Hand-over note after the visit to the toy importer

The customer wants a voice-controlled toy robot for children from three years, sold as a gift. The character is a little spaceman with a head much bigger than its body. They plan 200,000 a year.

What it has to do:
- Obey ten spoken commands, record and repeat speech, play tunes, show its mood by eyes that change colour, and react to a touch on the top and on either side of its head.
- Drive at 0.2 m/s or more on a hard floor with fresh cells, and turn on the spot, so that it can dance.
- Stop at one control that a three-year-old can hit without aiming.
- Stay upright when it starts, stops, reverses, or runs against a wall or a carpet edge, in either direction.
- Survive being pushed along by hand, or held while its wheels are driven.

Limits:
- At most 105 x 105 x 145 mm, for the gift box, and 330 g with cells.
- 4.5 V from household cells that parents change; 2 hours of play. The cells may only be reached with a tool, and no fastener may come away as a loose small part.
- Hand loads: 100 N down on the head, 50 N inward on its sides, 30 N down on the end of an arm, 50 N on any control, and a 70 N pull on anything at the back that fingers can hook.
- Dry rooms only; no splash protection.

The maker moulds and assembles plastic toys. Their toolroom builds moulds with two side slides at most. Assembly is by hand with screwdrivers, soldering irons, glue and small presses; they can't weld plastics.

The designer's answer:

**What a child does to it**

I take 300 g with cells, so 2.9 N of weight. The hand loads are far larger: 100 N on the crown is 34 times the weight. They size the shells, neck and arms; driving sizes only the motors. Pushing the toy by hand drives the gears backwards, so the drive needs an overload path.

**Layout: two wheels, a tail and a heavy back**

| Choice | Taken | Rejected, and why |
|---|---|---|
| Steering | two wheels, each with its own motor | a steered axle can't turn on the spot |
| Third support | fixed tail wheel, 55.7 mm behind the axle | a castor flips at each reversal and kicks the tail sideways; the fixed wheel skids in a spin instead |
| Reduction | spur gears | a worm can't be driven backwards, so the overload clutch would ratchet at every push |
| Cells | three AAA, 11.5 g each | three AA at about 23 g add 35 g: 335 g, over the limit |
| Closing the shells | screws | welding isn't available |

The wheels are 54 mm across, with 76 mm between tread middles. The cells and one motor sit well behind the axle, the other motor almost over it. The cells stand upright in a bay between drive and tail wheel.

**Staying upright**

I estimate the centre of mass 12.5 mm behind the axle and 51 mm up. It holds the tail down with 2.94 N x 12.5 mm = 0.037 N m, and the robot pitches forward from 9.8 x 12.5 / 51 = 2.4 m/s². At the motors' current limit I estimate at most 1.9 m/s² as it sets off backwards, because the rotors, seen through the gears, act like 2.5 kg. The firmware brakes for 0.1 s before it reverses. Friction then helps the motors, so the robot may slow faster than 2.4 m/s² and lift its tail for a moment. The firmware must ramp the braking so that the tail stays down.

Backed against a wall or a fixed edge, the two wheels can give 2 x 0.035 = 0.07 N m, which beats 0.037. On its wheels and tail alone it would then fall on its face. A front skid on the floor would stop that, but would catch the carpet edges that the robot drives onto forwards. So two fixed toes stand under the front edge of the base, 4.6 mm off the floor like the battery cover, and pass low edges. They reach 22 mm ahead of the axle and land when the robot has pitched by 14°: 22.4 x cos 14° + 22 x sin 14° = 27 mm, the axle's height. It would topple only at 27°, where the centre of mass, 12.5 mm behind the axle and 24 mm above it, comes over the wheels. To go on over the toes it must lift its wheels, and then they no longer push; so the toes hold a steady push.

A run-up is harder. Lifting the robot over its toes takes 2.94 N x 4.6 mm = 0.014 J, and at full speed the rotors alone carry 2.5 x 0.23² / 2 = 0.066 J. How much of that gets past the slipping wheels must be tried by backing at full speed into walls and edges. As the sum stands, the firmware must keep reversing well under 0.1 m/s, where robot and rotors carry 2.8 x 0.1² / 2 = 0.014 J, or the toes must reach further ahead. The toes may still catch on thick carpet; if they do, their fronts need a ramp.

**The drive**

Each wheel has a size 130 brushed motor and four stages, 10:28, 10:38, 12:36 and 12:36, which make 95.8:1. At module 0.5 the last three stages have 48 teeth each and share one 12 mm centre distance, so four gears fold onto two steel pins.

| At one wheel | Value |
|---|---|
| Needed on carpet, resistance 10% of weight | 0.1 x 2.9 N x 27 mm / 2 = 0.004 N m |
| Needed to skid the tail in a spin, friction 0.5 | about 0.007 N m |
| Motor, running | 0.48 mN m x 95.8 x 0.55 = 0.025 N m |
| Motor, at its 0.27 A limit | 0.035 N m |
| Clutch slips | about 0.08 N m |

At 7,850 rpm the wheel turns at 82 rpm: 82 x π x 54 mm = 13.9 m/min, or 0.23 m/s.

The clutch has two acetal leaves with a nose each, riding over a 16-tooth star on the wheel. At slip the last gear's teeth carry 0.08 / 0.009 = 9 N, about 25 MPa at the root. The output shaft, 6 mm across, runs in a 6.2 mm bore of the gearbox lid. That bearing ends 1.4 mm inside the tread's middle, so a press on the head barely bends the shaft. The lid's hexagon sits in the seam of the body shells and passes the body's load to the axle.

**A head bigger than its neck**

The head's floor is wedged between a ledge and a lip of the body's collar. The two lower head screws also clamp two sleeves of the rear body shell, so the head can't rock off. Ears are trapped in the head's seam by a flange, and a rib in each shell backs it against the 50 N push.

An arm's root is a 10 x 4 mm neck keyed in the body's seam. The 30 N at the hand twists it: 30 x 24 / (0.258 x 10 x 4²) = 17 MPa in shear, as hard on ABS as 30 MPa in tension, and it yields at about 40. Bending and the sharp corners at the root come on top, so the neck isn't shown to hold: it needs rounded corners or more thickness, and a new sum.

A ribbed air hose on the back suits the spaceman. It invites the 70 N pull, so a steel pin crosses each of its two pegs inside the shells.

**A button that can't be missed or crushed**

The chest button is 32 x 19 mm. It rocks on four tabs near its ends and clicks a tactile switch after 0.3 mm. After another 0.3 mm two legs meet the frame behind it, whose pegs pass through holes in the board and stand on gearbox ribs. A 50 N press at one end levers on the far tabs, so the nearer leg takes 50 x 30.9 / 21.3 = 73 N, and its 2 mm tip sees 73 / 3.14 mm² = 23 MPa, still below ABS's yield. The board carries only the switch force and its own small bend.

**Hearing, touch and light**

The microphone sits in a silicone sleeve behind a coloured slot. Copper foils inside the crown and ears sense a finger through the plastic. Two three-colour lamps shine through a black baffle and a smoked face. A 28 mm speaker sounds through slots in the base.

**Materials and processes at 200,000 a year**

| Pieces | Material | Process, and what it asks |
|---|---|---|
| Head and body shells, base, arms, ears, wheels, hub covers, gear cases, carrier, battery cover, small trims | ABS | injection moulding; mostly 0.6° draft, shell walls 1.5 to 2 mm |
| Face | smoked PC | injection moulding, polished; gate hidden in the skirt |
| Tyres, hose | TPE | injection moulding |
| Microphone sleeve | silicone | pressed in a mould |
| Motor pinion, second and output gears | PA6 | injection moulding; gates clear of teeth and running faces |
| First and third gears, clutch, tail wheel, gearbox lid | acetal | as above; in every gear mesh acetal runs on nylon |
| Cell contacts | phosphor bronze, nickelled | stamped from 0.2 mm strip |
| Cell springs | stainless steel, nickelled | wound; the nickel takes solder |
| Touch foils | copper, 0.1 mm | die-cut |
| Three boards | FR4 | etched and soldered |

Bought: motors, speaker, microphone, switches, lamps, plugs, pins, cells, the battery cover's M2 screw and nut, and 26 tapping screws of 2.2 mm.

**Cells that only a parent reaches**

The cells lie in a carrier with a rib that lets it enter the bay one way only. Its cover hooks in at the back and has one M2 screw. The screw's waist is 1.45 mm and the cover's hole 1.65 mm, so the 2 mm thread can't drop out. A MOSFET guards against reversed cells, and a resettable fuse against shorts.

**Leads**

No lead crosses a moving joint. Eight leads run up through the hollow neck and are plugged at both ends. They have a loop that lets the face be held 60 mm ahead while it is plugged in.

**Assembly and service**

1. Fit nut, switch, speaker, clips and tail wheel to the base.
2. Build the drive as a unit, screw it to the base, and put the main board on top.
3. Add the body front with its button group, the arms and the plugs.
4. Close the body from behind with the rear shell, which already carries the head's rear and the hose.
5. Lay in the ears, plug in the face and close the head.
6. Add the wheels, then the cells.

Head screws go in from behind, and a notch on each side of the seam helps to prise the shells apart. The neck screws lie inside the head, so the head opens first. The hub covers snap over square hooks and aren't meant to come off again.

**Check against the brief**

| Target | Verdict |
|---|---|
| 105 x 105 x 145 mm | met: 95.4 x 95.3 x 130 over hubs, hose and crown |
| 330 g | not yet shown: 300 g is an estimate, only 9% under; the pieces' weights must be added up |
| 0.2 m/s, fresh cells | met by calculation: 0.23 m/s |
| Turn on the spot | met: 0.025 N m at each wheel against 0.007; the tail wheel skids |
| Upright when starting, stopping, reversing | to be tested; setting off backwards has a small margin, 1.9 against 2.4 m/s², and braking may lift the tail |
| Upright against a wall or an edge | to be tested both ways: in reverse the toes hold a steady push, but a run-up at full speed may still throw it over, so reversing must be slowed or the toes must reach further ahead; forwards the tail wheel holds a steady push, 2.94 N x 43.2 mm = 0.127 N m against 0.07, but the run-up has yet to be worked out |
| Pushed or held | to be tested; clutch and current limit protect the drive |
| 4.5 V | met: 3 x 1.5 V |
| 2 hours | to be tested: 0.35 A x 2 h = 0.7 A h, close to all that an AAA gives; if it falls short, the running current must come down |
| Tool access, no loose fastener | met: one M2 screw, held by its waist in the cover |
| Hand loads | to be tested; the arm root has the least margin I have worked out and must be strengthened first; crown, ears, hose pegs and the power switch's lever (50 N, as a control) still need their sums |
| Ten commands, speech, tunes, touch, eye colours | to be tested with the firmware |
| Stop control | to be tested with the firmware; the button is made to click wherever it is pressed |
| Two slides at most | met: base, gear cases and hub cover use two |
| Hand assembly, no welding | met: screws, snaps, glue, solder and press fits |
| Dry rooms | met; there are no seals |

design.py (build123d, millimetres) builds the pieces and their assembly, and ends with product, the parts list, where each made piece names the folder of its shop programs. Its other words: bodies: what moves as one, the first standing still; joins: how the copies of a body hold; joints: a tree, each at 0 in the pose drawn; flexible: thin and springy; stops: copies that meet at the end of a range; couples: gears, screws, belts and cables; followers: pushed along until they touch; rolls: how it runs on the floor; cables: drawn only; order: each copy with the way it comes from, and how far; show: about six seconds of the product at work; along: threaded on before the wire is fixed; yearly: how many are made in a year; spec: the ratings, loads, sizes and flows of such a product; drives: what moves each axis. Part 1 of 3:

FILE: design.py
"""Voice-controlled toy robot on two driven wheels and a tail wheel. It faces -y; its left is +x."""

import functools
import math
from bisect import bisect
from itertools import accumulate

from build123d import *


DRAFT = 0.6  # degrees, on walls, bosses and ribs along a mould's pull
SLOPE = math.tan(math.radians(DRAFT))
SIDES = (1, -1)  # left, right
FRONT, REAR, BELLY = -1, 1, 0  # the three stretches of the body's skin
SCREW_D, SCREW_L, PILOT, CLEAR, WELL, BOSS = 2.2, 6.5, 1.75, 2.5, 4.8, 4.8  # the tapping screw and its holes
LONG_SCREW_L = 8  # where a screw passes two plates
CLAMP = 1.5  # what a screw head bears on
SPIGOT = 1.2  # how far a screw boss enters its mate

# Head
HEAD_ROWS = [  # y, half width, bottom, top, fullness below, fullness above
    (-27, 44.2, 64, 129.7, 4, 4.1), (-15, 44.7, 63.7, 130, 4, 4), (6, 45.4, 63.3, 127.5, 4.1, 3.6), (22, 44.2, 63.6, 125.5, 4.2, 3.5),
    (38, 41.5, 64.2, 123.5, 4.3, 3.6), (51, 38.5, 65.5, 121.5, 4.3, 3.9), (58, 33.5, 70, 117, 3.8, 3.6), (61.5, 24, 78, 110, 3, 3), (63, 10, 88, 100, 2.4, 2.4)]
HEAD_WALL = 2
FACE_Z, FACE = 97.2, (41.9, 29.9, 3.9)  # the opening in the bezel: half width, half height, fullness
BEZEL_Y, BEZEL_LAND, BEZEL_SLOPE = -25, 0.8, 0.6
FACE_WALL_Y = -20.4  # the wall behind glass and baffle
FACE_WINDOWS = [(0, 84.2, 43, 25), (0, 114.4, 43, 16), (0, 101, 23, 16), (-35, 97, 7, 28), (35, 97, 7, 28)]  # x, z, width, height; they keep the nose light
SEAM_Y, CROWN_SEAM_Y, SEAM_JOG, JOG_R = 6, -15, (110, 116), 4  # the shells part through the ears, and further forward over the crown
HEAD_SCREW_X, HEAD_SCREW_Y, HEAD_SCREW_Z = 27, 17, (79, 112)
HEAD_SCREWS = [(s * HEAD_SCREW_X, z) for s in SIDES for z in HEAD_SCREW_Z]
SLEEVE_D, SLEEVE_L = 7.8, HEAD_SCREW_Y - SPIGOT  # the two lower head screws clamp a sleeve of the body each
NOTCH_Z, NOTCH = 70, (5.5, 1.2)  # prising notch in the seam
VENT_Z, VENTS, VENT_PITCH, VENT = 103, 9, 3, (1.5, 6)  # slots across the back
GLASS_Y, GLASS_R, GLASS_T, GLASS_SKIRT, BAFFLE_T = -25.9, 600, 1.4, 1.6, 0.9
GLASS_TAB_X, GLASS_TAB_Z = (11, 17), (28.3, 29.45)  # four tabs on the glass's rim, about its middle
GLASS_GATE_X, GLASS_GATE = 41.2, (6, 1.5)  # the gate lies in a recess of the skirt's hidden edge: its floor, width and height
EYE_X, EYE_Z, EYE_D, EYE_TUBE = 24.8, 101, 6.6, 8.8
EYE_BOARD, EYE_BOARD_Y, EYE_SCREW_X, THIN_BOARD = (62, 16), -14, 15.5, 1.2
EAR_Z, EAR_X, EAR_R, EAR_FLANGE, EAR_RIM, EAR_RISE, EAR_TILT = 91.5, 42.1, 14.3, 16, 2.5, 1, 1.5
EAR_RIB = (1.2, 5.6)  # thickness, and reach inward from the flange's face
EAR_FLANGE_T, EAR_PEG, EAR_PEG_AT = 1.3, (2.2, 2), (14.3, 1.85)  # two pegs behind the flange straddle the rear rib: diameter and length, and place
GROOVE_W, GROOVE_DEPTH = 0.5, 0.2  # the line down each ear, and the arc behind it
EAR_ARC, EAR_SPOT = (18.5, -50, 55), (19, 33, 4)  # about the ear's middle: radius, start and sweep; radius, angle and diameter
FOIL_D, FOIL_T, FOIL_TAB_R, CROWN_FOIL_Y = 18, 0.1, 1.5, 14  # touch electrodes
FOIL_TAB = (FOIL_D / 2 - FOIL_TAB_R) * math.sqrt(2)  # the solder tab is a square corner

# Body
BODY_ROWS = [  # x, bottom, top, widest height, front, back; fullness at the front below and above, at the back below and above
    (0, 7.2, 70, 29, 26.4, 51, 2.8, 1.75, 4.5, 6.5), (12, 6.8, 70, 29, 26.2, 50.5, 2.75, 1.75, 4.5, 6.5), (20, 5.9, 69, 28.5, 25.7, 48.5, 2.6, 1.75, 3.9, 6.5),
    (24, 5.2, 67, 28, 25.3, 45, 2.45, 1.75, 3.15, 5.5), (26.2, 4.7, 62, 27.6, 25, 40, 2.3, 1.8, 2.65, 4.4), (26.9, 4.5, 56, 27.4, 24.9, 35.5, 2.25, 1.9, 2.5, 3.3),
    (28.6, 4.2, 52.6, 27.2, 24.7, 28.5, 2.15, 2, 2.25, 2.35), (31.5, 3.5, 51.3, 27, 24.3, 24.8, 2.05, 2, 2.05, 2.05), (36, 2.8, 51, 27, 24, 24, 2, 2, 2, 2)]
LEAN = math.tan(math.radians(1.2))  # the skin falls away from the seam, for draft
BODY_WALL, END_X, DECK_Z, DECK_T = 1.7, 34.2, 63, 1.5
COLLAR_X, COLLAR_DEPTH, COLLAR_TOP = 21.5, {FRONT: 6.5, REAR: 38}, 69.5  # the neck inside the head
LEDGE_Z, LIP_Z, LIP = {FRONT: 63.4, REAR: 64.1}, {FRONT: 65.9, REAR: 66.7}, (34, 3)  # the head's floor is wedged between a ledge and a lip
NECK_SCREW, HIP_SCREW = (24, 69.3), (30.3, 11.2)  # x, z
BASE_X, BASE_TOP, BASE_R, BASE_PROUD = {FRONT: 28.4, REAR: 25.5}, 17.6, 9, 0.5
SCOOP, SCOOP_DEPTH = (14.7, 3.1), 2.4  # half width and height of the hollow over the grille
DIMPLE_X, DIMPLE = 26.5, (0.6, 4)
STUDS = [(15, 23, 4.5), (15, 31.5, 4), (15, 39, 3.5)]  # x, z, radius of the domes on the back
HOOD, HOOD_Y = (6.1, 24.8), 57  # half width and top of the tail wheel's hood; its rear end
BUTTON_Z, BUTTON, BUTTON_PROUD, BUTTON_EDGE_R = 49.2, (15.9, 9.5, 3.5), 0.4, 0.4
DOT_Z, DOT_PITCH, DOT_R = 43.5, 4.6, 0.9
BUTTON_TAB_X, BUTTON_LEG_X, BUTTON_LEG = (10, 15), 6.3, 2  # it rocks on tabs far out, and stops on legs close to the switch
STOP_Y, STOP_HOLE = -10.2, 2.6  # behind each leg a peg of the accent frame passes the chest board and stands on the gearbox
ACCENT_X, ACCENT_Z, ACCENT_R = 18.4, (44, 53.6), 2.6
CHEST_Y, CHEST_SCREW, WEB_T = -12.3, (22.3, 44.5), 1.3  # front of the chest board
CHEST_OUTLINE = [(25.5, -7.9), (25.5, -1.5), (19.5, -1.5), (19.5, 5.3)]  # one half, about the button's middle
SLOT_Z, SLOT = 36, (9.6, 2.3)  # the microphone's inlet
MIC_Z, MIC_Y, MIC_D, MIC_H, BOOT_D, BOOT_LIP = 34.3, -22.6, 6, 2.7, 7.8, 0.7
TACT_H, TACT_W, TACT_BODY, TACT_STEM, TACT_TRAVEL = 5, 6, 3.5, 3.5, 0.25
BUTTON_PLAY, OVERTRAVEL = 0.05, 0.3  # before the switch is touched, and after it has clicked, while the board gives
BUTTON_TRAVEL = BUTTON_PLAY + TACT_TRAVEL
ARM_AT, ARM_SPLAY, ARM_L, ARM_R, HAND_R, SHOULDER_R = (29.8, 4.5, 58.2), 5, 24, 4.6, 4.8, 5.1
ARM_FLAT_X, ARM_NECK, ARM_FLANGE_X, ARM_BORE = 27.4, (10, 4), 24.2, 3.7  # keyed root and cored bore
HOSE_AT, HOSE_BEND, HOSE_R, HOSE_RIB_R, HOSE_RIBS = (42.5, 60), 21.1, 3.7, 4.7, range(-55, 33, 7)
HOSE_PEG_Z, HOSE_SEAT_Y, HOSE_PEG, HOSE_TAIL, HOSE_PIN_L = (72.5, 40.8), (55.6, 48), 6, 4.4, 12  # in head and body, a pin crosses the peg behind its seat

# Base
GRILLE_SLOTS, GRILLE_PITCH, GRILLE_SLOT, GRILLE_Y = 12, 3.6, (1.7, 6.2), -18
BAY_Y, BAY, BAY_WALL, BAY_ROOF, ROOF_T, PLINTH_Z = 35.2, (35.4, 13), 1.4, 59.2, 1.5, 4.6  # the carrier slides up into it
BAY_DRAFT, KEY = 0.52, (3, 1.8)  # a rib along the carrier, so high and thick, lets it enter one way only
COVER_T, COVER_SLIDE, TAB_X, TAB = 1.5, 2, 11, (5, 1.2)
CUP_R, CUP_FLOOR, CUP_TOP = 3.6, 6.3, 7.6  # the cover screw's head lies sunk in a cup
WAIST, KEEPER_HOLE = (1.45, 3.6), 1.65  # the screw is driven through the cup's tight hole, and then hangs in it by its waist
NUT_Y, NUT_Z, NUT_AF, NUT_H = 23, 10.3, 4, 1.6  # M2
SWITCH_Y, SWITCH_Z, SWITCH, SWITCH_TRAVEL, SWITCH_PITCH = 14.2, 9.4, (12.7, 6.9, 8), 4, 4.7
SPEAKER_Y, SPEAKER_Z, SPEAKER_R, SPEAKER_RIM, SPEAKER_PAD = -5, 15, 14, 1.1, (1.35, 8.9, 3.9)
RETAINER_Z, RETAINER_SCREW = SWITCH_Z + SWITCH[2], (11.5, 13)
FOOT, FOOT_Z, FENCE_H = (12, 21.5), 13, 1.6  # where the drive stands on the base
CRADLE_X, CRADLE = 20, (1.4, 13, 17.2)  # a rib under each gear chamber centres the axle: thickness, length and top
TAIL_Y, TAIL_R, TAIL_W, FORK_X, TAIL_RIBS = 55.7, 11, 7, (3.9, 6), 24
TOE_X, TOE_Y, TOE_R = 24, (-21, -14), 1.2  # a toe on either side of the grille, as high off the floor as the battery cover

# Wheels
AXLE_Z, TYRE_X, TYRE_W, TYRE_RIBS, RIB_DEPTH = 27, 35, 6.4, 70, 0.6
RIM_R, RIM_FLANGE, RIM_KEYS, WHEEL_WALL, TYRE_STRETCH = 24.3, 25.2, 6, 1.5, 0.03
HUB_R, HUB_RIM, HUB_RISE, HUB_PEG_R, PEG = 25.9, 1.5, 6.3, 18.5, 2.4
LATCH_Y, LATCH, LATCH_EYE, LATCH_Z = 16.6, (8, 0.9), (4.4, 2), 1.8  # two loops on the hub cover snap over square hooks in the wheel
LATCH_PLAY, LATCH_BARB, LATCH_POST, LATCH_ROOM = 0.25, 0.75, 2, 0.15
# The clutch's two leaves, of 7 N/mm each, ride over a star on the wheel at about 0.08 N m: twice the drive's peak, and under half of what the teeth bear
STAR_TEETH, STAR_R, STAR_TOP, CLUTCH_D, CLUTCH_PLAY = 16, (6.3, 7), 5.4, 9.36, 0.1
LEAF, LEAF_Y, LEAF_END = (24, 1, 2.6), 7.4, 1.5  # length, thickness and width; the inner face; the bars that join the leaves
LEAF_TOP = STAR_TOP + CLUTCH_PLAY
LENS_AT, LENS_HALF, LENS_IN, LENS_OUT, LENS_SCOOP, LENS_FLOOR, LENS_ANGLE = 17.3, 14, 16.4, 21.7, 13.2, 1.2, 38
LENS_GATE = (LENS_IN + LENS_OUT) / 2  # the gate on the insert's back, over a well in the cover

# Drive: 10:28, 10:38, 12:36 and 12:36 make 95.8:1. Along the axle, sizes count from the robot's middle
MODULE, SHIFT, THINNING = 0.5, 0.2, 0.05
STAGES = [(10, 28), (10, 38), (12, 36), (12, 36)]  # pinion and wheel, from the motor on
RATIO, EFFICIENCY = math.prod(wheel / pinion for pinion, wheel in STAGES), 0.55
DRIVE_TILT, PIN_U, MOTOR_V = 30, MODULE * sum(STAGES[3]) / 2, 8.3  # u runs up and back from the axle, v across it
MOTOR_U = PIN_U + math.sqrt((MODULE * sum(STAGES[0]) / 2) ** 2 - MOTOR_V**2)
MOTOR_D, MOTOR_FLATS, MOTOR_L, MOTOR_SHAFT_L, MOTOR_BOSS, MOTOR_BOSS_H, MOTOR_TAB = 20.1, 15.1, 25, 9, 6.1, 1.6, 6.6  # size 130
MOTOR_X, MOTOR_FLOAT, PLATE_X, PLATE_T, LID_X, DOME_X, CASE_WALL = 14, 0.25, 14.5, 1.6, 26.6, 32.45, 1.4
GEAR_X, GEAR_L, GEAR_HUB, GEAR_W, END_FLOAT = (17.6, 20.5, 23.7), 5.9, 0.3, 2, 0.2
GATE_R, GATE_WELL = 4.6, (2, 0.5)  # each gear's gate lies sunk in its wheel's face, clear of the thrust faces: diameter and depth
PINION_X, PINION_L, PINION_BORE, OUTPUT_X = 16.6, 3.6, 1.94, 26.6
PIN_D, PIN_L, PIN_X, PIN_BORE, PIN_SEAT, PIN_SLIP = 2, 16, 15.45, 2.15, 1.98, 2.04
SHAFT_D, SHAFT_FLATS, FLATS_X, SHAFT_END, BEARING_BORE, BEARING_D, HEX_AF = 6, 4.4, 37, 41.5, 6.2, 9, 10.4
CHAMBER = [(0, 0, 10.9), (MOTOR_U, -MOTOR_V, 3.7), (PIN_U, 0, 10), (MOTOR_U, MOTOR_V, 3.7)]  # u, v and radius of the room round each gear
DOME = [(0, 0, 10), (PIN_U, 0, 4.2)]
LID_SCREW, TIE = (4.5, 14.2), (1, 6)  # u, v
MAIN_BOARD, MAIN_BOARD_Y, MAIN_BOARD_Z, MAIN_T, MAIN_SCREW_X = (33, 36), 15.5, 63, 1.6, 12

# Cells and contacts
CELL_D, CELL_L, CELL_PITCH = 10.3, 44.3, 10.7  # AAA, IEC LR03
STRIP, STRIP_R, CONTACT_L, PLATE_DROP = 0.2, 0.4, 8.6, 1.4
SPRING_D, SPRING_WIRE, SPRING_L, SPRING_FREE = 4, 0.4, 3, 4.6  # it bears within the 4.3 flat of the cell's minus end
CARRIER_Z, CARRIER_W, CARRIER_D, CARRIER_WALL, CARRIER_FLOOR, CARRIER_END = 7.1, 34.8, 12.3, 1.2, 1.6, 1.4
CARRIER_IN, CELL_AXIS, FINGER_HOLE = CELL_L + SPRING_L + 2 * STRIP, CARRIER_FLOOR + CELL_D / 2, (13, 16)
RECESS, GUARD_X, GUARD = 0.4, (2.7, 8, 15.3), (1.2, 1.2)  # all metal lies sunk in the carrier's faces, or between ribs on its top end
CONTACT_SINK, HOOK = RECESS + STRIP + STRIP_R, 0.75  # an end wall is notched so deep at both edges; a contact's outer leg hooks under it
LINK_W, LINK_NECK, PAD_X, PAD_W, PAD_L = 15.6, 4, 11.6, 5.8, CARRIER_D - 2 * RECESS - STRIP / 2
STRAP_HOOK, STRAP_WINDOW = 0.9, 6.2  # the strap slides by its hooks' length to latch; its spring comes in by a window
CLIP_W, CLIP_Y, CLIP_HEEL, CLIP_TONGUE, CLIP_GRIP = 5, 29.2, 2.2, 8.4, 0.04
PIP_AT, PIP_HOLE = 6, 2.1  # a hole in the bay clip, and in the strap, drops over a pip

# Plugs and wires
ZH, PH = (1.5, 3, (-2.2, 1.3), 4.5, 2.7, 5.6), (2, 3.9, (-2.8, 1.7), 6, 3.4, 8)  # JST series: pitch, extra length, front and back, height, tail, mated height
PLUGS = {  # on the main board: series, pins, x, y, turn
    "battery": (PH, 2, 0, 30, 0), "left motor": (ZH, 2, -12.4, 1.6, 0), "right motor": (ZH, 2, 12.5, 24.75, 90),
    "speaker": (ZH, 2, -12.5, 23, 270), "chest": (ZH, 3, 11.5, 1.6, 0), "head": (ZH, 8, -2.2, 1.6, 0)}
EYE_PLUGS = {"head": (ZH, 8, 0, -5.2), "foil": (ZH, 3, 6.4, 5.2)}  # on the back of the eye board: series, pins, and place about its middle
LOOP_Y = 40  # the head's leads loop back so far, and reach a face that is held 60 ahead
CHEST_WIRE_PADS, CHEST_MIC_PADS = [(9.5 + 2 * k, 3.3) for k in range(3)], [(-1.1, -6.2), (1.1, -6.2)]
LED_PITCH, LEAD_HOLE, POST_HOLE, WIRE_HOLE = 1.27, 0.8, 0.75, 0.7
WIRE, POWER_WIRE = 0.8, 1  # AWG 28 and AWG 26, over the insulation


# ---------------------------------------------------------------- skins and common features

def eased(rows, count):
    """Rows at even steps, on curves that pass through the given ones and never overshoot them."""
    steps = [math.hypot(b[0] - a[0], max(abs(v - u) for u, v in zip(a[1:], b[1:]))) for a, b in zip(rows, rows[1:])]
    rates = [[(v - u) / h for u, v in zip(a, b)] for a, b, h in zip(rows, rows[1:], steps)]
    slopes = [rates[0], *([2 * p * q / (p + q) if p * q > 0 else 0 for p, q in zip(a, b)] for a, b in zip(rates, rates[1:])), rates[-1]]
    run, out = [0, *accumulate(steps)], []
    for s in (i * run[-1] / (count - 1) for i in range(count)):
        k = min(bisect(run, s), len(steps)) - 1
        t, h = (s - run[k]) / steps[k], steps[k]
        out.append([(1 + 2 * t) * (1 - t) ** 2 * a + t * (1 - t) ** 2 * h * p + t * t * (3 - 2 * t) * b + t * t * (t - 1) * h * q
                    for a, b, p, q in zip(rows[k], rows[k + 1], slopes[k], slopes[k + 1])])
    return out


def spaced(points, count):
    """count points at even steps along a run of points."""
    run = [0, *accumulate((b - a).length for a, b in zip(points, points[1:]))]
    spots = [(min(bisect(run, s := run[-1] * i / (count - 1)), len(points) - 1) - 1, s) for i in range(count)]
    return [points[k] + (points[k + 1] - points[k]) * ((s - run[k]) / (run[k + 1] - run[k])) for k, s in spots]


def polar(r, degrees):
    return r * math.cos(math.radians(degrees)), r * math.sin(math.radians(degrees))


def squircle(degrees, n):
    """A point of the unit outline that is a circle at n = 2 and grows squarer with n."""
    c, s = polar(1, degrees)
    return polar((abs(c) ** n + abs(s) ** n) ** (-1 / n), degrees)


def lofted(grid, inset, axis, closed):
    """The solid through the sections of grid, moved along its normals by inset; the end sections stay flat."""
    wires, last = [], len(grid) - 1
    for i, ring in enumerate(grid):
        moves, m = [], len(ring)
        for j in range(m):
            before, after = ((j - 1) % m, (j + 1) % m) if closed else (max(j - 1, 0), min(j + 1, m - 1))
            moves.append((grid[min(i + 1, last)][j] - grid[max(i - 1, 0)][j]).cross(ring[after] - ring[before]).normalized() * inset)
        if i in (0, last):
            mean = sum(v.dot(axis) for v in moves) / m
            moves = [v + axis * (mean - v.dot(axis)) for v in moves]
        points = [p + v for p, v in zip(ring, moves)]
        curve = Edge.make_spline(points, periodic=closed, parameters=list(range(m + closed)))
        wires.append(Wire([curve] if closed else [curve, Edge.make_line(points[-1], points[0])]))
    return Solid.make_loft(wires)


@functools.cache
def head_skin(inset=0):
    """The head's outer body, or what lies inset under its surface."""
    grid = []
    for y, half, low, high, n_low, n_high in eased(HEAD_ROWS, 18):
        ring = [squircle(a, n_high if 0 < a < 180 else n_low) for a in range(-90, 270, 10)]
        grid.append([Vector(half * c, y, (high + low) / 2 + (high - low) / 2 * s) for c, s in ring])
    return lofted(grid, -inset, Vector(0, 1, 0), True)


@functools.cache
def body_skin(stretch, inset=0):
    """The front, rear or belly of the body, or what lies inset under it. Each runs on past its seam and is trimmed later."""
    if stretch == BELLY:
        stations = [(FRONT, a) for a in range(20, -90, -10)] + [(REAR, a) for a in range(-90, 21, 10)]
    else:
        stations = [(stretch, a) for a in range(-100, 101, 10)]
    half, grid = eased(BODY_ROWS, 60), []
    for x, low, high, mid, front, back, *full in [[-row[0], *row[1:]] for row in half[:0:-1]] + half:
        ring = []
        for way, a in stations:
            depth, (n_low, n_high) = (front, full[:2]) if way == FRONT else (back, full[2:])
            c, s = squircle(max(-90, min(90, a)), n_high if a > 0 else n_low)
            y = depth * c - 6 * (abs(a) > 90)
            ring.append(Vector(x - LEAN * y * math.sin(math.pi * x / BODY_ROWS[-1][0]), way * y, mid + s * ((high - mid if a > 0 else mid - low) - LEAN * y)))
        grid.append(ring)
    grid = list(zip(*(spaced(line, 37) for line in zip(*grid))))
    return lofted(grid, inset * (stretch or 1), Vector(1, 0, 0), False)


def on_skin(skin, start, way):
    """Point and outward normal where a ray from outside first meets a skin."""
    return min(skin.find_intersection_points(Axis(start, way)), key=lambda hit: (hit[0] - Vector(start)).length)


def across(y, way=1):
    """A sketch plane at y with the robot's x and z as its own x and y; extrude by -way * length to go forward (-1) or back (1)."""
    return Plane.XZ.offset(-y)


def screen(shape, z, *stations):
    """A solid along y whose section is a screen-shaped outline (half width, half height, fullness) about z, grown by so much at each (y, grow)."""
    a, b, n = shape
    ring = [squircle(t, n) for t in range(-90, 270, 10)]
    wires = [Wire([Edge.make_spline([Vector((a + grow) * c, y, z + (b + grow) * s) for c, s in ring], periodic=True, parameters=list(range(len(ring) + 1)))]) for y, grow in stations]
    return Solid.make_loft(wires, ruled=True)


def cone(at, way, d, length, draft=DRAFT):
    """A boss or hole, d across at its start, that narrows along way (or widens, with a negative draft)."""
    plane = Plane(at, z_dir=way)
    if not draft:
        return Solid.make_cylinder(d / 2, length, plane)
    return Solid.make_cone(d / 2, d / 2 - length * math.tan(math.radians(draft)), length, plane)


def dome(top, normal, radius):
    """A ball whose crown stands at top."""
    return Solid.make_sphere(radius, Plane(top - normal * radius, x_dir=-normal, z_dir=normal.cross(X)))


def block(xs, ys, zs, way=None, draft=DRAFT):
    """A box between the given limits; with way, its sides lean in from the face that it starts at."""
    low, high = Vector(min(xs), min(ys), min(zs)), Vector(max(xs), max(ys), max(zs))
    box = Solid.make_box(*(high - low), Plane(low))
    if way is None:
        return box
    start, end = (box.faces().sort_by(Axis((0, 0, 0), way))[k] for k in (0, -1))
    lean = (end.center() - start.center()).length * math.tan(math.radians(draft))
    return Solid.make_loft([start.outer_wire(), end.outer_wire().offset_2d(-lean, kind=Kind.INTERSECTION)], ruled=True)


def belt(circles, grow=0, z=0):
    """The outline drawn taut round circles (x, y, radius), listed anticlockwise."""
    ways = [math.atan2(b[1] - a[1], b[0] - a[0]) - math.acos((a[2] - b[2]) / math.dist(a[:2], b[:2])) for a, b in zip(circles, circles[1:] + circles[:1])]
    spot = lambda c, t: Vector(c[0] + (c[2] + grow) * math.cos(t), c[1] + (c[2] + grow) * math.sin(t), z)
    edges = []
    for k, c in enumerate(circles):
        come, go = ways[k - 1], ways[k]
        edges += [Edge.make_three_point_arc(spot(c, come), spot(c, come + (go - come) % math.tau / 2), spot(c, go)), Edge.make_line(spot(c, go), spot(circles[(k + 1) % len(circles)], go))]
    return Wire(edges)


def tub(circles, grow, start, end, draft=DRAFT):
    """A solid from height start to end on the belt round circles, narrowing as it goes."""
    return Solid.make_loft([belt(circles, grow, start), belt(circles, grow - abs(end - start) * math.tan(math.radians(draft)), end)], ruled=True)


def prism(corners, xs):
    """A solid on corners (y, z), between two values of x."""
    return Solid.extrude(Face(Wire.make_polygon([(xs[0], y, z) for y, z in corners])), (xs[1] - xs[0], 0, 0))


X, Y, Z = Vector(1, 0, 0), Vector(0, 1, 0), Vector(0, 0, 1)
CUT, COMMON = Mode.SUBTRACT, Mode.INTERSECT
ON_FLOOR = Align.CENTER, Align.CENTER, Align.MIN


# ---------------------------------------------------------------- head

def behind_seam():
    """All that lies behind the head's stepped seam."""
    with BuildPart() as rear:
        with BuildSketch(Plane.YZ) as side:
            Polygon((SEAM_Y, 30), (100, 30), (100, 160), (CROWN_SEAM_Y, 160), (CROWN_SEAM_Y, SEAM_JOG[1]), (SEAM_Y, SEAM_JOG[0]), align=None)
            fillet(side.vertices().sort_by(Axis.Y)[2:4], JOG_R)
        extrude(amount=80, both=True)
    return rear.part


def head_notches(way):
    """What is open at the seam of either head shell: the ear holes, the neck's way in and the prising notches."""
    ears = [cone((s * (EAR_X - 1), SEAM_Y, EAR_Z), s * X, 2 * EAR_R + 0.4, 30, 0) for s in SIDES]
    neck = block((-COLLAR_X - 0.3, COLLAR_X + 0.3), (SEAM_Y, way * (COLLAR_DEPTH[way] + 0.15)), (40, COLLAR_TOP), way * Y)
    prise = [block((s * 31, s * 70), (SEAM_Y, SEAM_Y - NOTCH[0]), (NOTCH_Z, NOTCH_Z + NOTCH[1]), -Y) for s in SIDES if way == FRONT]
    return [*ears, neck, *prise]


def ear_ribs(way):
    """Ribs along the side walls, notched to back the ear's flange."""
    with BuildPart() as ribs:
        for s in SIDES:
            add(block((s * (EAR_X - EAR_RIB[1]), s * 50), (SEAM_Y + way * (EAR_FLANGE - 3), SEAM_Y + way * 42), (EAR_Z - EAR_RIB[0] / 2, EAR_Z + EAR_RIB[0] / 2), way * Y, -DRAFT))
            add(cone((s * (EAR_X - 1.4), SEAM_Y, EAR_Z), s * X, 2 * EAR_FLANGE + 0.4, 12, 0), mode=CUT)
    return ribs.part


def neck_tongue(way):
    """Flats under and on the head's floor, which fill the groove between the collar's ledge and lip."""
    edge, low, high, run = COLLAR_DEPTH[way], LEDGE_Z[way], LIP_Z[way], 12
    section = [(edge, low + 0.4), (edge + 0.5, low), (edge + LIP[1], low), (edge + LIP[1], low + 1.6), (edge + run, high + run * SLOPE - 0.5), (edge + run, high + run * SLOPE), (edge, high)]
    return prism([(way * y, z) for y, z in section], (-LIP[0] / 2, LIP[0] / 2))


def hose_seat(end):
    """A boss inside the head (0) or the body (1), on which the hose's pin bears."""
    return cone((0, HOSE_SEAT_Y[end], HOSE_PEG_Z[end]), Y, HOSE_PEG + 3.2, 8, -DRAFT)


def hose_hole(end):
    return cone((0, HOSE_SEAT_Y[end] - HOSE_TAIL, HOSE_PEG_Z[end]), Y, HOSE_PEG + 0.1, 14, 0)


def glass_tabs(ys, grow=0, outward=0):
    """The glass's tabs between two values of y, or the room for them."""
    (x0, x1), (z0, z1) = GLASS_TAB_X, GLASS_TAB_Z
    return [block((s * (x0 - grow), s * (x1 + grow)), ys, (FACE_Z + t * (z0 - grow), FACE_Z + t * (z1 + grow + outward)), Y) for s in SIDES for t in SIDES]


def face_wall_holes():
    """Windows in the wall behind the baffle, and the ways for the glass's tabs and the eye tubes."""
    with BuildPart() as holes:
        with BuildSketch(across(FACE_WALL_Y)):
            for x, z, width, height in FACE_WINDOWS:
                with Locations((x, z)):
                    RectangleRounded(width, height, 2)
            with Locations(*((s * EYE_X, EYE_Z) for s in SIDES)):
                Circle(EYE_TUBE / 2 + 0.3)
        extrude(amount=-HEAD_WALL)
    return [holes.part, *glass_tabs((FACE_WALL_Y, FACE_WALL_Y + HEAD_WALL), 0.06)]


def make_head_front():
    wall_y = FACE_WALL_Y + HEAD_WALL
    with BuildPart() as room:
        add(head_skin(HEAD_WALL))
        add(block((-60, 60), (wall_y, SEAM_Y + 5), (50, 140)), mode=COMMON)
        add(ear_ribs(FRONT), mode=CUT)
    with BuildPart() as shell:
        add(head_skin())
        add(screen(FACE, FACE_Z, (BEZEL_Y, BEZEL_LAND), (BEZEL_Y + 40, BEZEL_LAND + 40 * BEZEL_SLOPE)), mode=COMMON)  # the bezel's chamfer
        add(behind_seam(), mode=CUT)
        add(room.part, mode=CUT)
        add(screen(FACE, FACE_Z, (BEZEL_Y - 1, 0.05), (FACE_WALL_Y, -0.05)), mode=CUT)  # seat of glass and baffle
        add(neck_tongue(FRONT))
        add(head_notches(FRONT) + face_wall_holes(), mode=CUT)
        for s in SIDES:  # shoulders that clamp the body's sleeves
            add(cone((s * HEAD_SCREW_X, 0, HEAD_SCREW_Z[0]), -Y, SLEEVE_D - 0.8, -wall_y, -DRAFT))
        for x, z in HEAD_SCREWS:  # long bosses, cored from the front
            add(cone((x, HEAD_SCREW_Y, z), -Y, BOSS, HEAD_SCREW_Y - wall_y, -DRAFT))
            add(cone((x, HEAD_SCREW_Y, z), -Y, PILOT, SCREW_L), mode=CUT)
            add(cone((x, FACE_WALL_Y, z), Y, 3.2, HEAD_SCREW_Y - FACE_WALL_Y - SCREW_L - CLAMP), mode=CUT)
        for s in SIDES:  # the eye board's bosses
            add(cone((s * EYE_SCREW_X, EYE_BOARD_Y, EYE_Z), -Y, BOSS, EYE_BOARD_Y - wall_y, -DRAFT))
            add(cone((s * EYE_SCREW_X, EYE_BOARD_Y, EYE_Z), -Y, PILOT, EYE_BOARD_Y - FACE_WALL_Y), mode=CUT)
    return shell.part


def head_back_holes():
    """The vent slots and the hole for the hose's peg."""
    with BuildPart() as holes:
        with BuildSketch(across(HEAD_ROWS[-1][0] - 6)):
            with Locations((0, VENT_Z)), GridLocations(VENT_PITCH, 0, VENTS, 1):
                SlotOverall(VENT[1], VENT[0], rotation=90)
        extrude(amount=-8)
        add(hose_hole(0))
    return holes.part


def ear_marks():
    """The arc and the round spot that are sunk in the shell behind each ear."""
    with BuildPart() as marks:
        with BuildSketch(Plane.YZ):
            SlotArc(CenterArc((SEAM_Y, EAR_Z), *EAR_ARC, mode=Mode.PRIVATE), GROOVE_W)
            with Locations((SEAM_Y, EAR_Z)), Locations(polar(*EAR_SPOT[:2])):
                Circle(EAR_SPOT[2] / 2)
        extrude(amount=50, both=True)
        add(head_skin(GROOVE_DEPTH), mode=CUT)
    return marks.part


def make_head_rear():
    tube_y = HEAD_SCREW_Y - SPIGOT
    with BuildPart() as room:
        add(head_skin(HEAD_WALL))
        add([ear_ribs(REAR), hose_seat(0)], mode=CUT)
        add([cone((x, tube_y, z), Y, WELL + 2.8, 50, -DRAFT) for x, z in HEAD_SCREWS], mode=CUT)
    with BuildPart() as shell:
        add(head_skin())
        add(behind_seam(), mode=COMMON)
        add(room.part, mode=CUT)
        add(neck_tongue(REAR))
        add([*head_notches(REAR), head_back_holes(), ear_marks()], mode=CUT)
        for x, z in HEAD_SCREWS:  # socket, screw hole and well
            add(cone((x, tube_y, z), Y, BOSS + 0.5, SPIGOT, 8), mode=CUT)
            add(cone((x, HEAD_SCREW_Y, z), Y, CLEAR, CLAMP, 0), mode=CUT)
            add(cone((x, HEAD_SCREW_Y + CLAMP, z), Y, WELL, 50, -DRAFT), mode=CUT)
    return shell.part


def glass_dome(inset):
    return Solid.make_sphere(GLASS_R - inset, Plane((0, GLASS_Y + GLASS_R, FACE_Z), x_dir=Y, z_dir=Z), -10, 10)


def glass_gate_recess():
    rim_y = FACE_WALL_Y - BAFFLE_T
    return block((GLASS_GATE_X, 60), (rim_y - GLASS_GATE[1], rim_y), (FACE_Z - GLASS_GATE[0] / 2, FACE_Z + GLASS_GATE[0] / 2), -Y, 3)


def make_face_glass():
    rim_y = FACE_WALL_Y - BAFFLE_T
    with BuildPart() as hollow:
        add(screen(FACE, FACE_Z, (GLASS_Y - 1, -GLASS_SKIRT - 0.3), (rim_y + 1, -GLASS_SKIRT)))
        add(glass_dome(GLASS_T), mode=COMMON)
    with BuildPart() as glass:
        add(screen(FACE, FACE_Z, (GLASS_Y - 1, -0.3), (rim_y, -0.18)))
        add(glass_dome(0), mode=COMMON)
        add([hollow.part, glass_gate_recess()], mode=CUT)
        add(glass_tabs((rim_y, FACE_WALL_Y + HEAD_WALL + 1)))  # glued behind the head's wall
    return glass.part


def make_baffle():
    """A black mask behind the smoked glass that lets only the two eyes through."""
    front = FACE_WALL_Y - BAFFLE_T
    tube = EYE_BOARD_Y - 1.3 - front
    with BuildPart() as baffle:
        add(screen(FACE, FACE_Z, (front, -0.25), (FACE_WALL_Y, -0.3)))
        for s in SIDES:
            add(cone((s * EYE_X, front, EYE_Z), Y, EYE_TUBE + 0.3, tube, 6))
            add(cone((s * EYE_X, front, EYE_Z), Y, EYE_D, tube, 6), mode=CUT)
        add(glass_tabs((front, FACE_WALL_Y), 0.15, 1), mode=CUT)
    return baffle.part


def make_ear():
    """z = 0 is the flange's face, which lies against the inside of the head."""
    with BuildPart() as ear:
        with BuildSketch(Plane.XZ):
            with BuildLine():
                Polyline((0, EAR_RIM + EAR_RISE), (0, EAR_RIM - 1), (EAR_R - 1.5, EAR_RIM - 1), (EAR_R - 1.4, -EAR_FLANGE_T), (EAR_FLANGE, -EAR_FLANGE_T), (EAR_FLANGE - 0.05, 0), (EAR_R, 0), (EAR_R - 0.05, EAR_RIM))
                TangentArc((0, EAR_RIM + EAR_RISE), (EAR_R - 0.05, EAR_RIM), tangent=(1, 0))
            make_face()
        revolve(axis=Axis.Z)
        with BuildSketch(Plane.YZ):  # the head's seam runs on across the ear as a groove
            with BuildLine():
                ThreePointArc((-EAR_R, EAR_RIM - GROOVE_DEPTH), (0, EAR_RIM + EAR_RISE - GROOVE_DEPTH), (EAR_R, EAR_RIM - GROOVE_DEPTH))
                Polyline((EAR_R, EAR_RIM - GROOVE_DEPTH), (EAR_R, 5), (-EAR_R, 5), (-EAR_R, EAR_RIM - GROOVE_DEPTH))
            make_face()
        extrude(amount=GROOVE_W / 2, both=True, mode=CUT)
        for s in SIDES:  # pegs keep the groove on the seam and the foil's wire from twisting
            add(cone((EAR_PEG_AT[0], s * EAR_PEG_AT[1], -EAR_FLANGE_T), -Z, *EAR_PEG))
    return ear.part


def make_touch_foil():
    """Its wire is soldered to the tab before it is stuck in."""
    with BuildPart() as foil:
        extrude(Face(belt([(0, 0, FOIL_D / 2), (FOIL_TAB, 0, FOIL_TAB_R)])), amount=FOIL_T, dir=Z)
    return foil.part


# ---------------------------------------------------------------- body

def body_limits(way, inset=0):
    """One half's room between its seam, its two ends and the deck under the head."""
    return block((inset - END_X, END_X - inset), (0, way * 60), (-5, DECK_Z - inset), way * Y)


def base_opening(way, gap=0):
    """The arch that the base fills, in one half of the body."""
    half, top = BASE_X[way] - gap, BASE_TOP - gap
    arch = [(half + 2 - BASE_R, -30, BASE_R), (half - BASE_R, top - BASE_R, BASE_R), (BASE_R - half, top - BASE_R, BASE_R), (BASE_R - half - 2, -30, BASE_R)]
    return across(0) * tub(arch, 0, 0, -way * 80)


def body_notches(way):
    """What is open at the seam of either body shell: the neck, the base's arch, and the seats of the gearbox and the arms."""
    inner = COLLAR_X - DECK_T
    notches = [block((-inner, inner), (0, way * (COLLAR_DEPTH[way] - DECK_T)), (DECK_Z - 3, 100), way * Y), base_opening(way)]
    for s in SIDES:
        with BuildPart() as seat:
            with BuildSketch(Plane.YZ.offset(s * (END_X - 3))):
                with Locations((0, AXLE_Z)):
                    RegularPolygon(HEX_AF / 2 + 0.08, 6, major_radius=False, rotation=90)
            extrude(amount=s * 25)
        arm = block((s * (ARM_FLANGE_X - 1), s * 60), (0, way * (ARM_NECK[0] / 2 + 0.08)), (ARM_AT[2] - ARM_NECK[1] / 2 - 0.12, ARM_AT[2] + ARM_NECK[1] / 2 + 0.12), way * Y)
        notches += [seat.part, arm]
    return notches


def body_outside(way):
    """One half of the body, solid, with its share of the collar, a ledge and a lip for the head's floor, and two screw lugs."""
    depth, (lug_x, lug_z) = COLLAR_DEPTH[way], NECK_SCREW
    root, tip, lip_z = depth - 1, depth + LIP[1], LIP_Z[way]
    ledge = [(root, DECK_Z - 1), (tip, DECK_Z - 1), (tip, LEDGE_Z[way]), (root, LEDGE_Z[way])]
    lip = [(root, lip_z - SLOPE), (tip - 0.6, lip_z + (LIP[1] - 0.6) * SLOPE), (tip, lip_z + 0.5), (tip, lip_z + 1.6), (root, lip_z + 1.65)]
    with BuildPart() as half:
        add(body_skin(way))
        add(body_limits(way), mode=COMMON)
        add(block((-COLLAR_X, COLLAR_X), (0, way * depth), (DECK_Z - 1, COLLAR_TOP), way * Y))
        add([prism([(way * y, z) for y, z in section], (-LIP[0] / 2, LIP[0] / 2)) for section in (ledge, lip)])
        for s in SIDES:
            lug = [(s * lug_x, lug_z, BOSS / 2 + 0.2), (s * (COLLAR_X - 1), lug_z - 1, 1.8)]
            add(across(0) * tub(lug, 0, 0, CLAMP if way == FRONT else -SCREW_L))
            if way == REAR:  # a fin carries each sleeve, through which a boss of the head passes
                mouth = Vector(s * HEAD_SCREW_X, 0, HEAD_SCREW_Z[0])
                add(across(0) * tub([(mouth.X, mouth.Z, 1), (s * (COLLAR_X - 0.8), lug_z - 1, 1)], 0, 0, -SLEEVE_L))
                add(cone(mouth, Y, SLEEVE_D, SLEEVE_L))
                add([cone(mouth, Y, BOSS + 2 * HEAD_SCREW_Y * SLOPE + 0.08, SLEEVE_L), cone(mouth, Y, BOSS + 1.1, 0.5, 45)], mode=CUT)
            add(cone((s * lug_x, 0, lug_z), way * Y, CLEAR if way == FRONT else PILOT, 10), mode=CUT)
    return half.part


def chest_layer(prism, outer, inner=None):
    """The part of a prism that lies between two depths under the chest's surface."""
    with BuildPart() as layer:
        add(prism)
        add(body_skin(FRONT, outer), mode=COMMON)
        if inner is not None:
            add(body_skin(FRONT, inner), mode=CUT)
    return layer.part


def accent_outline(grow, start, end):
    """The band that holds the two accents and the button between them."""
    x, low, high = ACCENT_X - ACCENT_R, ACCENT_Z[0] + ACCENT_R, ACCENT_Z[1] - ACCENT_R
    return across(0) * tub([(x, low, ACCENT_R), (x, high, ACCENT_R), (-x, high, ACCENT_R), (-x, low, ACCENT_R)], grow, -start, -end)


def slot_outline(grow, start, end):
    radius = SLOT[1] / 2
    return across(0) * tub([(s * (SLOT[0] / 2 - radius), SLOT_Z, radius) for s in SIDES], grow, -start, -end)


def chest_windows():
    return [screen(BUTTON, BUTTON_Z, (-10, 0.4), (-30, 0.15)), accent_outline(0.2, -14, -30), slot_outline(0.12, -22, -30)]


def scoop_outline(grow):
    with BuildPart() as scoop:
        add(screen((*SCOOP, 2.6), BASE_TOP - 0.3, (-30, grow + 0.1), (-15, grow - 0.1)))
    return scoop.part


def make_body_front():
    (hip_x, hip_z), (chest_x, chest_z) = HIP_SCREW, CHEST_SCREW
    with BuildPart() as room:
        add(body_skin(FRONT, BODY_WALL))
        add(body_limits(FRONT, DECK_T), mode=COMMON)
        add(scoop_outline(1.5) - Pos(0, SCOOP_DEPTH) * body_skin(FRONT, BODY_WALL), mode=CUT)  # the wall steps in behind the scoop
        for s in SIDES:  # bosses
            add(cone((s * hip_x, 0, hip_z), -Y, BOSS, 25, -DRAFT), mode=CUT)
            add(block((s * hip_x, s * END_X), (0, -25), (hip_z - 1.6, hip_z + 1.6), -Y, -DRAFT), mode=CUT)
            add(cone((s * chest_x, CHEST_Y - WEB_T, chest_z), -Y, BOSS, 15, -DRAFT), mode=CUT)
    with BuildPart() as shell:
        add(body_outside(FRONT))
        add(room.part, mode=CUT)
        add(scoop_outline(0) - Pos(0, SCOOP_DEPTH) * body_skin(FRONT), mode=CUT)
        add(body_notches(FRONT) + chest_windows(), mode=CUT)
        for s in SIDES:
            dimple = Solid.extrude(Face(Wire([Edge.make_ellipse(*DIMPLE, Plane((s * DIMPLE_X, -30, AXLE_Z - 1), x_dir=X, z_dir=Y))])), 10 * Y)
            add(dimple - body_skin(FRONT, 0.25), mode=CUT)
            add(cone((s * hip_x, 0, hip_z), Y, BOSS - 0.4, SPIGOT, 3))
            add(cone((s * hip_x, SPIGOT, hip_z), -Y, PILOT, 13), mode=CUT)
            add(cone((s * chest_x, CHEST_Y - WEB_T, chest_z), -Y, PILOT, SCREW_L), mode=CUT)
    return shell.part


def back_holes():
    """The tail wheel's tunnel and the hole for the hose's peg."""
    half, top = HOOD[0] - BODY_WALL, HOOD[1] - BODY_WALL
    tunnel = across(0) * tub([(half - 1.5, 5, 1.5), (half - 1.5, top - 1.5, 1.5), (1.5 - half, top - 1.5, 1.5), (1.5 - half, 5, 1.5)], 0, -44, -80)
    return [tunnel, hose_hole(1)]


def make_body_rear():
    hip_x, hip_z = HIP_SCREW
    half, top = HOOD
    with BuildPart() as room:
        add(body_skin(REAR, BODY_WALL))
        add(body_limits(REAR, DECK_T), mode=COMMON)
        add([hose_seat(1), *(cone((s * hip_x, 0, hip_z), Y, WELL + 2.4, 30, -DRAFT) for s in SIDES)], mode=CUT)
    with BuildPart() as shell:
        add(body_outside(REAR))
        add(across(0) * tub([(half - 3, 12, 3), (half - 3, top - 3, 3), (3 - half, top - 3, 3), (3 - half, 12, 3)], 0, -44, -HOOD_Y))
        for x, z, radius in [(s * x, z, radius) for x, z, radius in STUDS for s in SIDES]:
            point, normal = on_skin(body_skin(REAR), (x, 80, z), -Y)
            add(dome(point + normal * 1.4, normal, radius))
        add(room.part, mode=CUT)
        add(body_notches(REAR) + back_holes(), mode=CUT)
        for s in SIDES:  # socket, screw hole and well
            add(cone((s * hip_x, 0, hip_z), Y, BOSS, SPIGOT, 8), mode=CUT)
            add(cone((s * hip_x, SPIGOT, hip_z), Y, CLEAR, CLAMP, 0), mode=CUT)
            add(cone((s * hip_x, SPIGOT + CLAMP, hip_z), Y, WELL, 40, -DRAFT), mode=CUT)
    return shell.part


def make_chest_button():
    back, stem_y, leg_y = BODY_WALL + 1.4, CHEST_Y - TACT_H - BUTTON_PLAY, CHEST_Y - WEB_T - BUTTON_TRAVEL - OVERTRAVEL
    with BuildPart() as hollow:
        add(chest_layer(screen(BUTTON, BUTTON_Z, (-8, -1.1), (-30, -1.4)), 1.6 - BUTTON_PROUD))
        add(cone((0, stem_y, BUTTON_Z), -Y, TACT_STEM, 8, -DRAFT), mode=CUT)
    with BuildPart() as button:
        add(chest_layer(screen(BUTTON, BUTTON_Z, (-8, 0.15), (-30, -0.1)), -BUTTON_PROUD))
        fillet(button.faces().sort_by(Axis.Y)[0].edges(), BUTTON_EDGE_R)
        for s in SIDES:  # tabs behind the chest wall
            add(chest_layer(block([s * x for x in BUTTON_TAB_X], (-8, -30), (BUTTON_Z - BUTTON[1] - 0.8, BUTTON_Z + BUTTON[1] + 0.8), -Y), BODY_WALL + 0.03))
        add(body_skin(FRONT, back), mode=CUT)
        add(hollow.part, mode=CUT)
        face_y = on_skin(body_skin(FRONT), (0, -40, BUTTON_Z), Y)[0].Y
        add(cone((0, stem_y, BUTTON_Z), -Y, TACT_STEM - 0.5, stem_y - face_y - 2, 0))  # presses the switch
        for s in SIDES:  # legs that pass a hard press to the accent frame
            add(cone((s * BUTTON_LEG_X, leg_y, BUTTON_Z), -Y, BUTTON_LEG, leg_y - face_y - 0.6, -DRAFT))
        for k in (-1, 0, 1):
            point, normal = on_skin(body_skin(FRONT, -BUTTON_PROUD), (k * DOT_PITCH, -40, DOT_Z), Y)
            add(dome(point + normal * 0.4, normal, DOT_R))
    return button.part


def chest_outline():
    """The T-shaped outline that the chest board and the accent frame share, with its screw holes."""
    with BuildSketch() as outline:
        Polygon(*CHEST_OUTLINE, *((-x, z) for x, z in CHEST_OUTLINE[::-1]), align=None)
        fillet(outline.vertices(), 1)
        with Locations(*((s * CHEST_SCREW[0], CHEST_SCREW[1] - BUTTON_Z) for s in SIDES)):
            Circle(CLEAR / 2, mode=CUT)
    return outline.sketch


def make_accent_frame():
    """Its two cheeks stand through the chest and guide the button; its web and pegs lead a hard press past switch and board."""
    web_y = CHEST_Y - WEB_T
    with BuildPart() as frame:
        add(chest_layer(accent_outline(0.05, web_y, -30), -0.1))
        add(screen(BUTTON, BUTTON_Z, (web_y + 1, 0.22), (-30, 0.45)), mode=CUT)
        extrude(across(CHEST_Y) * Pos(0, BUTTON_Z) * chest_outline(), amount=WEB_T, dir=-Y)
        with BuildSketch(across(CHEST_Y)):  # the web runs on above and below its windows, clear of the button's rim
            with Locations((0, BUTTON_Z + 5.1)):
                RectangleRounded(16, 1.8, 0.8)
            with Locations((0, BUTTON_Z - 8.2)):
                RectangleRounded(24, 4.6, 1)
        extrude(amount=WEB_T)
        with BuildSketch(across(CHEST_Y)):  # windows for the switch, the solder joints and the chips
            with Locations((0, BUTTON_Z - 1.9)):
                RectangleRounded(2 * BUTTON_LEG_X - BUTTON_LEG - 0.2, 11, 1)
            with Locations((CHEST_WIRE_PADS[1][0], BUTTON_Z + 1.5)):
                RectangleRounded(6, 5.4, 1)
        extrude(amount=WEB_T, mode=CUT)
        add([cone((s * BUTTON_LEG_X, CHEST_Y, BUTTON_Z), Y, STOP_HOLE - 0.3, STOP_Y - CHEST_Y, 2) for s in SIDES])
    return frame.part


def make_microphone_trim():
    """The coloured slot, with a cup behind it for the microphone."""
    with BuildPart() as trim:
        add(chest_layer(slot_outline(0, MIC_Y - 0.5, -30), -0.3))
        add(chest_layer(cone((0, MIC_Y + 3.6, MIC_Z), -Y, BOOT_D + 2.3, 10, -DRAFT), BODY_WALL + 0.03))
        add(cone((0, MIC_Y, MIC_Z), Y, BOOT_D, 4, -DRAFT), mode=CUT)
        add(cone((0, MIC_Y, SLOT_Z), -Y, 1, 6, 0), mode=CUT)  # sound hole
    return trim.part

def make_microphone_boot():
    with BuildPart() as boot:
        Cylinder(BOOT_D / 2 + 0.1, BOOT_LIP + MIC_H, align=ON_FLOOR)
        Cylinder(MIC_D / 2 - 0.6, BOOT_LIP, align=ON_FLOOR, mode=CUT)
        with Locations((0, 0, BOOT_LIP)):
            Cylinder(MIC_D / 2 - 0.15, MIC_H, align=ON_FLOOR, mode=CUT)
    return boot.part


def arm_bore():
    """The arm is cored from behind."""
    with BuildPart() as bore:
        add(cone((0.9, -ARM_L - 2, 0), Y, ARM_BORE, ARM_L + 25, -DRAFT))
        fillet(bore.edges().sort_by(Axis.Y)[0], 1.5)
    return bore.part


def make_arm():
    """It points along -y from the shoulder at the origin; the keyed root reaches toward -x."""
    root = Location((0, 0, 0), (0, 0, -ARM_SPLAY)) * Pos(-ARM_AT[0], -ARM_AT[1], 0)
    hand, shoulder = (math.sqrt(r * r - ARM_R**2) for r in (HAND_R, SHOULDER_R))
    with BuildPart() as arm:
        with BuildSketch(Plane.XY):
            with BuildLine():
                RadiusArc((0, -ARM_L - HAND_R), (ARM_R, hand - ARM_L), -HAND_R)
                Line((ARM_R, hand - ARM_L), (ARM_R, -shoulder))
                RadiusArc((ARM_R, -shoulder), polar(SHOULDER_R, 38), -SHOULDER_R)
                Polyline(polar(SHOULDER_R, 38), (0, polar(SHOULDER_R, 38)[1]), (0, -ARM_L - HAND_R))
            make_face()
        revolve(axis=Axis.Y)
        add(root * block((20, ARM_FLAT_X), (-12, 12), (-8, 8)), mode=CUT)  # flat against the neck
        for s in SIDES:  # its edges clear the cove between neck and drum
            add(root * Pos(ARM_FLAT_X, 0, s * 3) * Rot(0, s * 22, 0) * block((-2, 0), (-12, 12), (0, s * 4)), mode=CUT)
        add(root * block((ARM_FLANGE_X, ARM_FLAT_X + 0.5), *((-size / 2, size / 2) for size in ARM_NECK)))
        add(root * block((ARM_FLANGE_X - 1.4, ARM_FLANGE_X), *((-size / 2 - 0.9, size / 2 + 0.9) for size in ARM_NECK)))
        add(arm_bore(), mode=CUT)
    return arm.part


def hose_ends():
    """Where the hose's two pegs enter the head and the body, and the skin's normal there."""
    return [on_skin(skin, (0, 90, z), -Y) for skin, z in zip((head_skin(), body_skin(REAR)), HOSE_PEG_Z)]


def hose_pin_places():
    return [Location((-HOSE_PIN_L / 2, y - PIN_D / 2, z), (0, 90, 0)) for y, z in zip(HOSE_SEAT_Y, HOSE_PEG_Z)]


def make_back_hose():
    centre = Vector(0, *HOSE_AT)
    along = lambda degrees: Plane(centre + Vector(0, *polar(HOSE_BEND, degrees)), x_dir=X, z_dir=Vector(0, *polar(1, degrees + 90)))
    with BuildPart() as hose:
        with BuildSketch(along(-80)):
            Circle(HOSE_R)
        revolve(axis=Axis(centre, X), revolution_arc=132)
        for degrees in HOSE_RIBS:
            with BuildPart(along(degrees)) as rib:
                Cylinder(HOSE_RIB_R, 1.4)
                fillet(rib.edges().filter_by(GeomType.CIRCLE), 0.5)
        for point, normal in hose_ends():
            add(cone(point + normal * 0.05, -normal, 18, 12, 0), mode=CUT)
        for (point, _), seat, pin in zip(hose_ends(), HOSE_SEAT_Y, hose_pin_places()):  # pegs, each with a tight hole for its pin
            tip = Vector(0, seat - HOSE_TAIL, point.Z)
            add(cone(tip + 0.6 * Y, Y, HOSE_PEG, point.Y + 2 - tip.Y - 0.6, 0))
            add(cone(tip + 0.6 * Y, -Y, HOSE_PEG, 0.6, 45))
            add(cone(pin.position, X, PIN_D - 0.2, HOSE_PIN_L, 0), mode=CUT)
    return hose.part


# ---------------------------------------------------------------- base and battery

def bay(grow, start, end, draft=-BAY_DRAFT):
    """A solid on the battery bay's outline, which has a way for the carrier's key at one front corner."""
    half, front, rear, r = BAY[0] / 2, BAY_Y - BAY[1] / 2, BAY_Y + BAY[1] / 2, 0.4
    corners = lambda x0, x1, y0, y1: [(x1 - r, y0 + r, r), (x1 - r, y1 - r, r), (x0 + r, y1 - r, r), (x0 + r, y0 + r, r)]
    way = corners(half - 3, half + KEY[0], front, front + KEY[1] + BAY[1] - CARRIER_D)
    return tub(corners(-half, half, front, rear), grow, start, end, draft) + tub(way, grow, start, end, draft)


def bay_room():
    return bay(0, BAY_ROOF, PLINTH_Z - 1)


def cover_way(radius, top):
    """Room from below for what slides forward with the battery cover: its cup, or the tip of its loosened screw."""
    return tub([(0, NUT_Y - COVER_SLIDE, radius), (0, NUT_Y, radius)], 0, top, PLINTH_Z, -DRAFT)


def grille_slots():
    with BuildPart() as slots:
        with BuildSketch(Plane.XY.offset(3)):
            with Locations((0, GRILLE_Y)), GridLocations(GRILLE_PITCH, 0, GRILLE_SLOTS, 1):
                SlotOverall(GRILLE_SLOT[1], GRILLE_SLOT[0] + 0.2, rotation=90)
        extrude(amount=13.5, taper=DRAFT)
    return slots.part


def tail_slot():
    return block((-FORK_X[0] - 0.2, FORK_X[0] + 0.2), (BAY_Y + BAY[1] / 2 + BAY_WALL + 0.8, 90), (0, BASE_TOP), Z)


def clip_windows():
    """Openings at the roof's front edge, where the bay clips slide on."""
    return [block((s * (PAD_X - CLIP_W / 2 - 0.15), s * (PAD_X + CLIP_W / 2 + 0.15)), (BAY_Y - 10, CLIP_Y + STRIP + STRIP_R), (BAY_ROOF - 2.2, BAY_ROOF + 5), Z, -DRAFT) for s in SIDES]


def tab_windows():
    low = PLINTH_Z + COVER_T - 0.3
    return [block((s * (TAB_X - TAB[0] / 2 - 0.2), s * (TAB_X + TAB[0] / 2 + 0.2)), (BAY_Y + BAY[1] / 2, 80), (low, low + TAB[1] + 0.2)) for s in SIDES]


def tail_pin_hole():
    return cone((-FORK_X[1] - 0.5, TAIL_Y, TAIL_R), X, PIN_SEAT, 60, 0)


def floor_holes():
    """The switch lever's slot, and the holes of the cover screw and the two drive screws."""
    lever = block((-SWITCH_TRAVEL - 0.5, SWITCH_TRAVEL + 0.5), (SWITCH_Y - 2, SWITCH_Y + 2), (PLINTH_Z, SWITCH_Z), Z)
    return [lever, cover_way(CUP_R + 0.15, CUP_TOP), cover_way(1.15, NUT_Z), *(cone((s * FOOT[0], FOOT[1], FOOT_Z - CLAMP), Z, CLEAR, CLAMP, 0) for s in SIDES)]


def base_fittings():
    """All that stands on the base's floor: battery bay, switch pocket, speaker seat and bosses."""
    low, pocket = 3, (SWITCH[0] / 2 + 1.4, SWITCH[1] / 2 + 1.4)
    with BuildPart() as fittings:
        add(cone((0, SPEAKER_Y, SPEAKER_Z), -Z, 2 * SPEAKER_R, SPEAKER_Z - low, -DRAFT))
        add(block((-pocket[0] + 1, pocket[0] - 1), (SPEAKER_Y, SWITCH_Y - pocket[1] + 0.5), (low, SPEAKER_Z), -Z, -DRAFT))
        for degrees in (-25, 35, 145, 205):  # ribs that centre the speaker
            add(Pos(0, SPEAKER_Y) * Rot(0, 0, degrees) * block((SPEAKER_R + 0.15, SPEAKER_R + 1.3), (-1, 1), (low, SPEAKER_Z + SPEAKER_RIM - 0.1), -Z, -DRAFT))
            add(Pos(0, SPEAKER_Y) * Rot(0, 0, degrees) * block((SPEAKER_R - 1, SPEAKER_R + 0.6), (-0.8, 0.8), (low, SPEAKER_Z), -Z, -DRAFT))
        add(cone((0, SPEAKER_Y, SPEAKER_Z), -Z, 2 * SPEAKER_R - 3.4, SPEAKER_Z - low), mode=CUT)
        add(block((-20, 20), (-30, GRILLE_Y + 4.6), (low, SPEAKER_Z + 2), -Z), mode=CUT)  # open toward the grille
        add(block((-pocket[0], pocket[0]), (SWITCH_Y - pocket[1], SWITCH_Y + pocket[1]), (low, SWITCH_Z + 4.5), -Z, -DRAFT))
        add(cone((0, NUT_Y, NUT_Z + NUT_H), -Z, 8.8, NUT_Z + NUT_H - low, -DRAFT))
        for s in SIDES:
            add(cone((s * FOOT[0], FOOT[1], FOOT_Z + FENCE_H), -Z, WELL + 2.8, FOOT_Z + FENCE_H - low, -DRAFT))
            add(tub([(s * x, FOOT[1], BOSS / 2) for x in (FOOT[0], PLATE_X + 3)], 0, FOOT_Z, FOOT_Z + FENCE_H, -10), mode=CUT)  # a fence with a lead-in guides the drive's foot
            add(block((s * (FOOT[0] + 1), s * (PLATE_X + 3)), (FOOT[1] - 4.2, FOOT[1] + 4.2), (FOOT_Z, FOOT_Z + FENCE_H)), mode=CUT)
            chamber = cone((s * PLATE_X, 0, AXLE_Z), s * X, 2 * (CHAMBER[0][2] + CASE_WALL + 0.13), LID_X - PLATE_X)
            add(block((s * CRADLE_X - CRADLE[0] / 2, s * CRADLE_X + CRADLE[0] / 2), (-CRADLE[1] / 2, CRADLE[1] / 2), (low, CRADLE[2]), -Z, -DRAFT) - chamber)
            add(cone((s * RETAINER_SCREW[0], RETAINER_SCREW[1], RETAINER_Z), -Z, BOSS, RETAINER_Z - low, -DRAFT))
        add(bay(BAY_WALL, BAY_ROOF + ROOF_T, low))
    return fittings.part


def base_limits():
    return base_opening(FRONT, 0.15) + base_opening(REAR, 0.15)
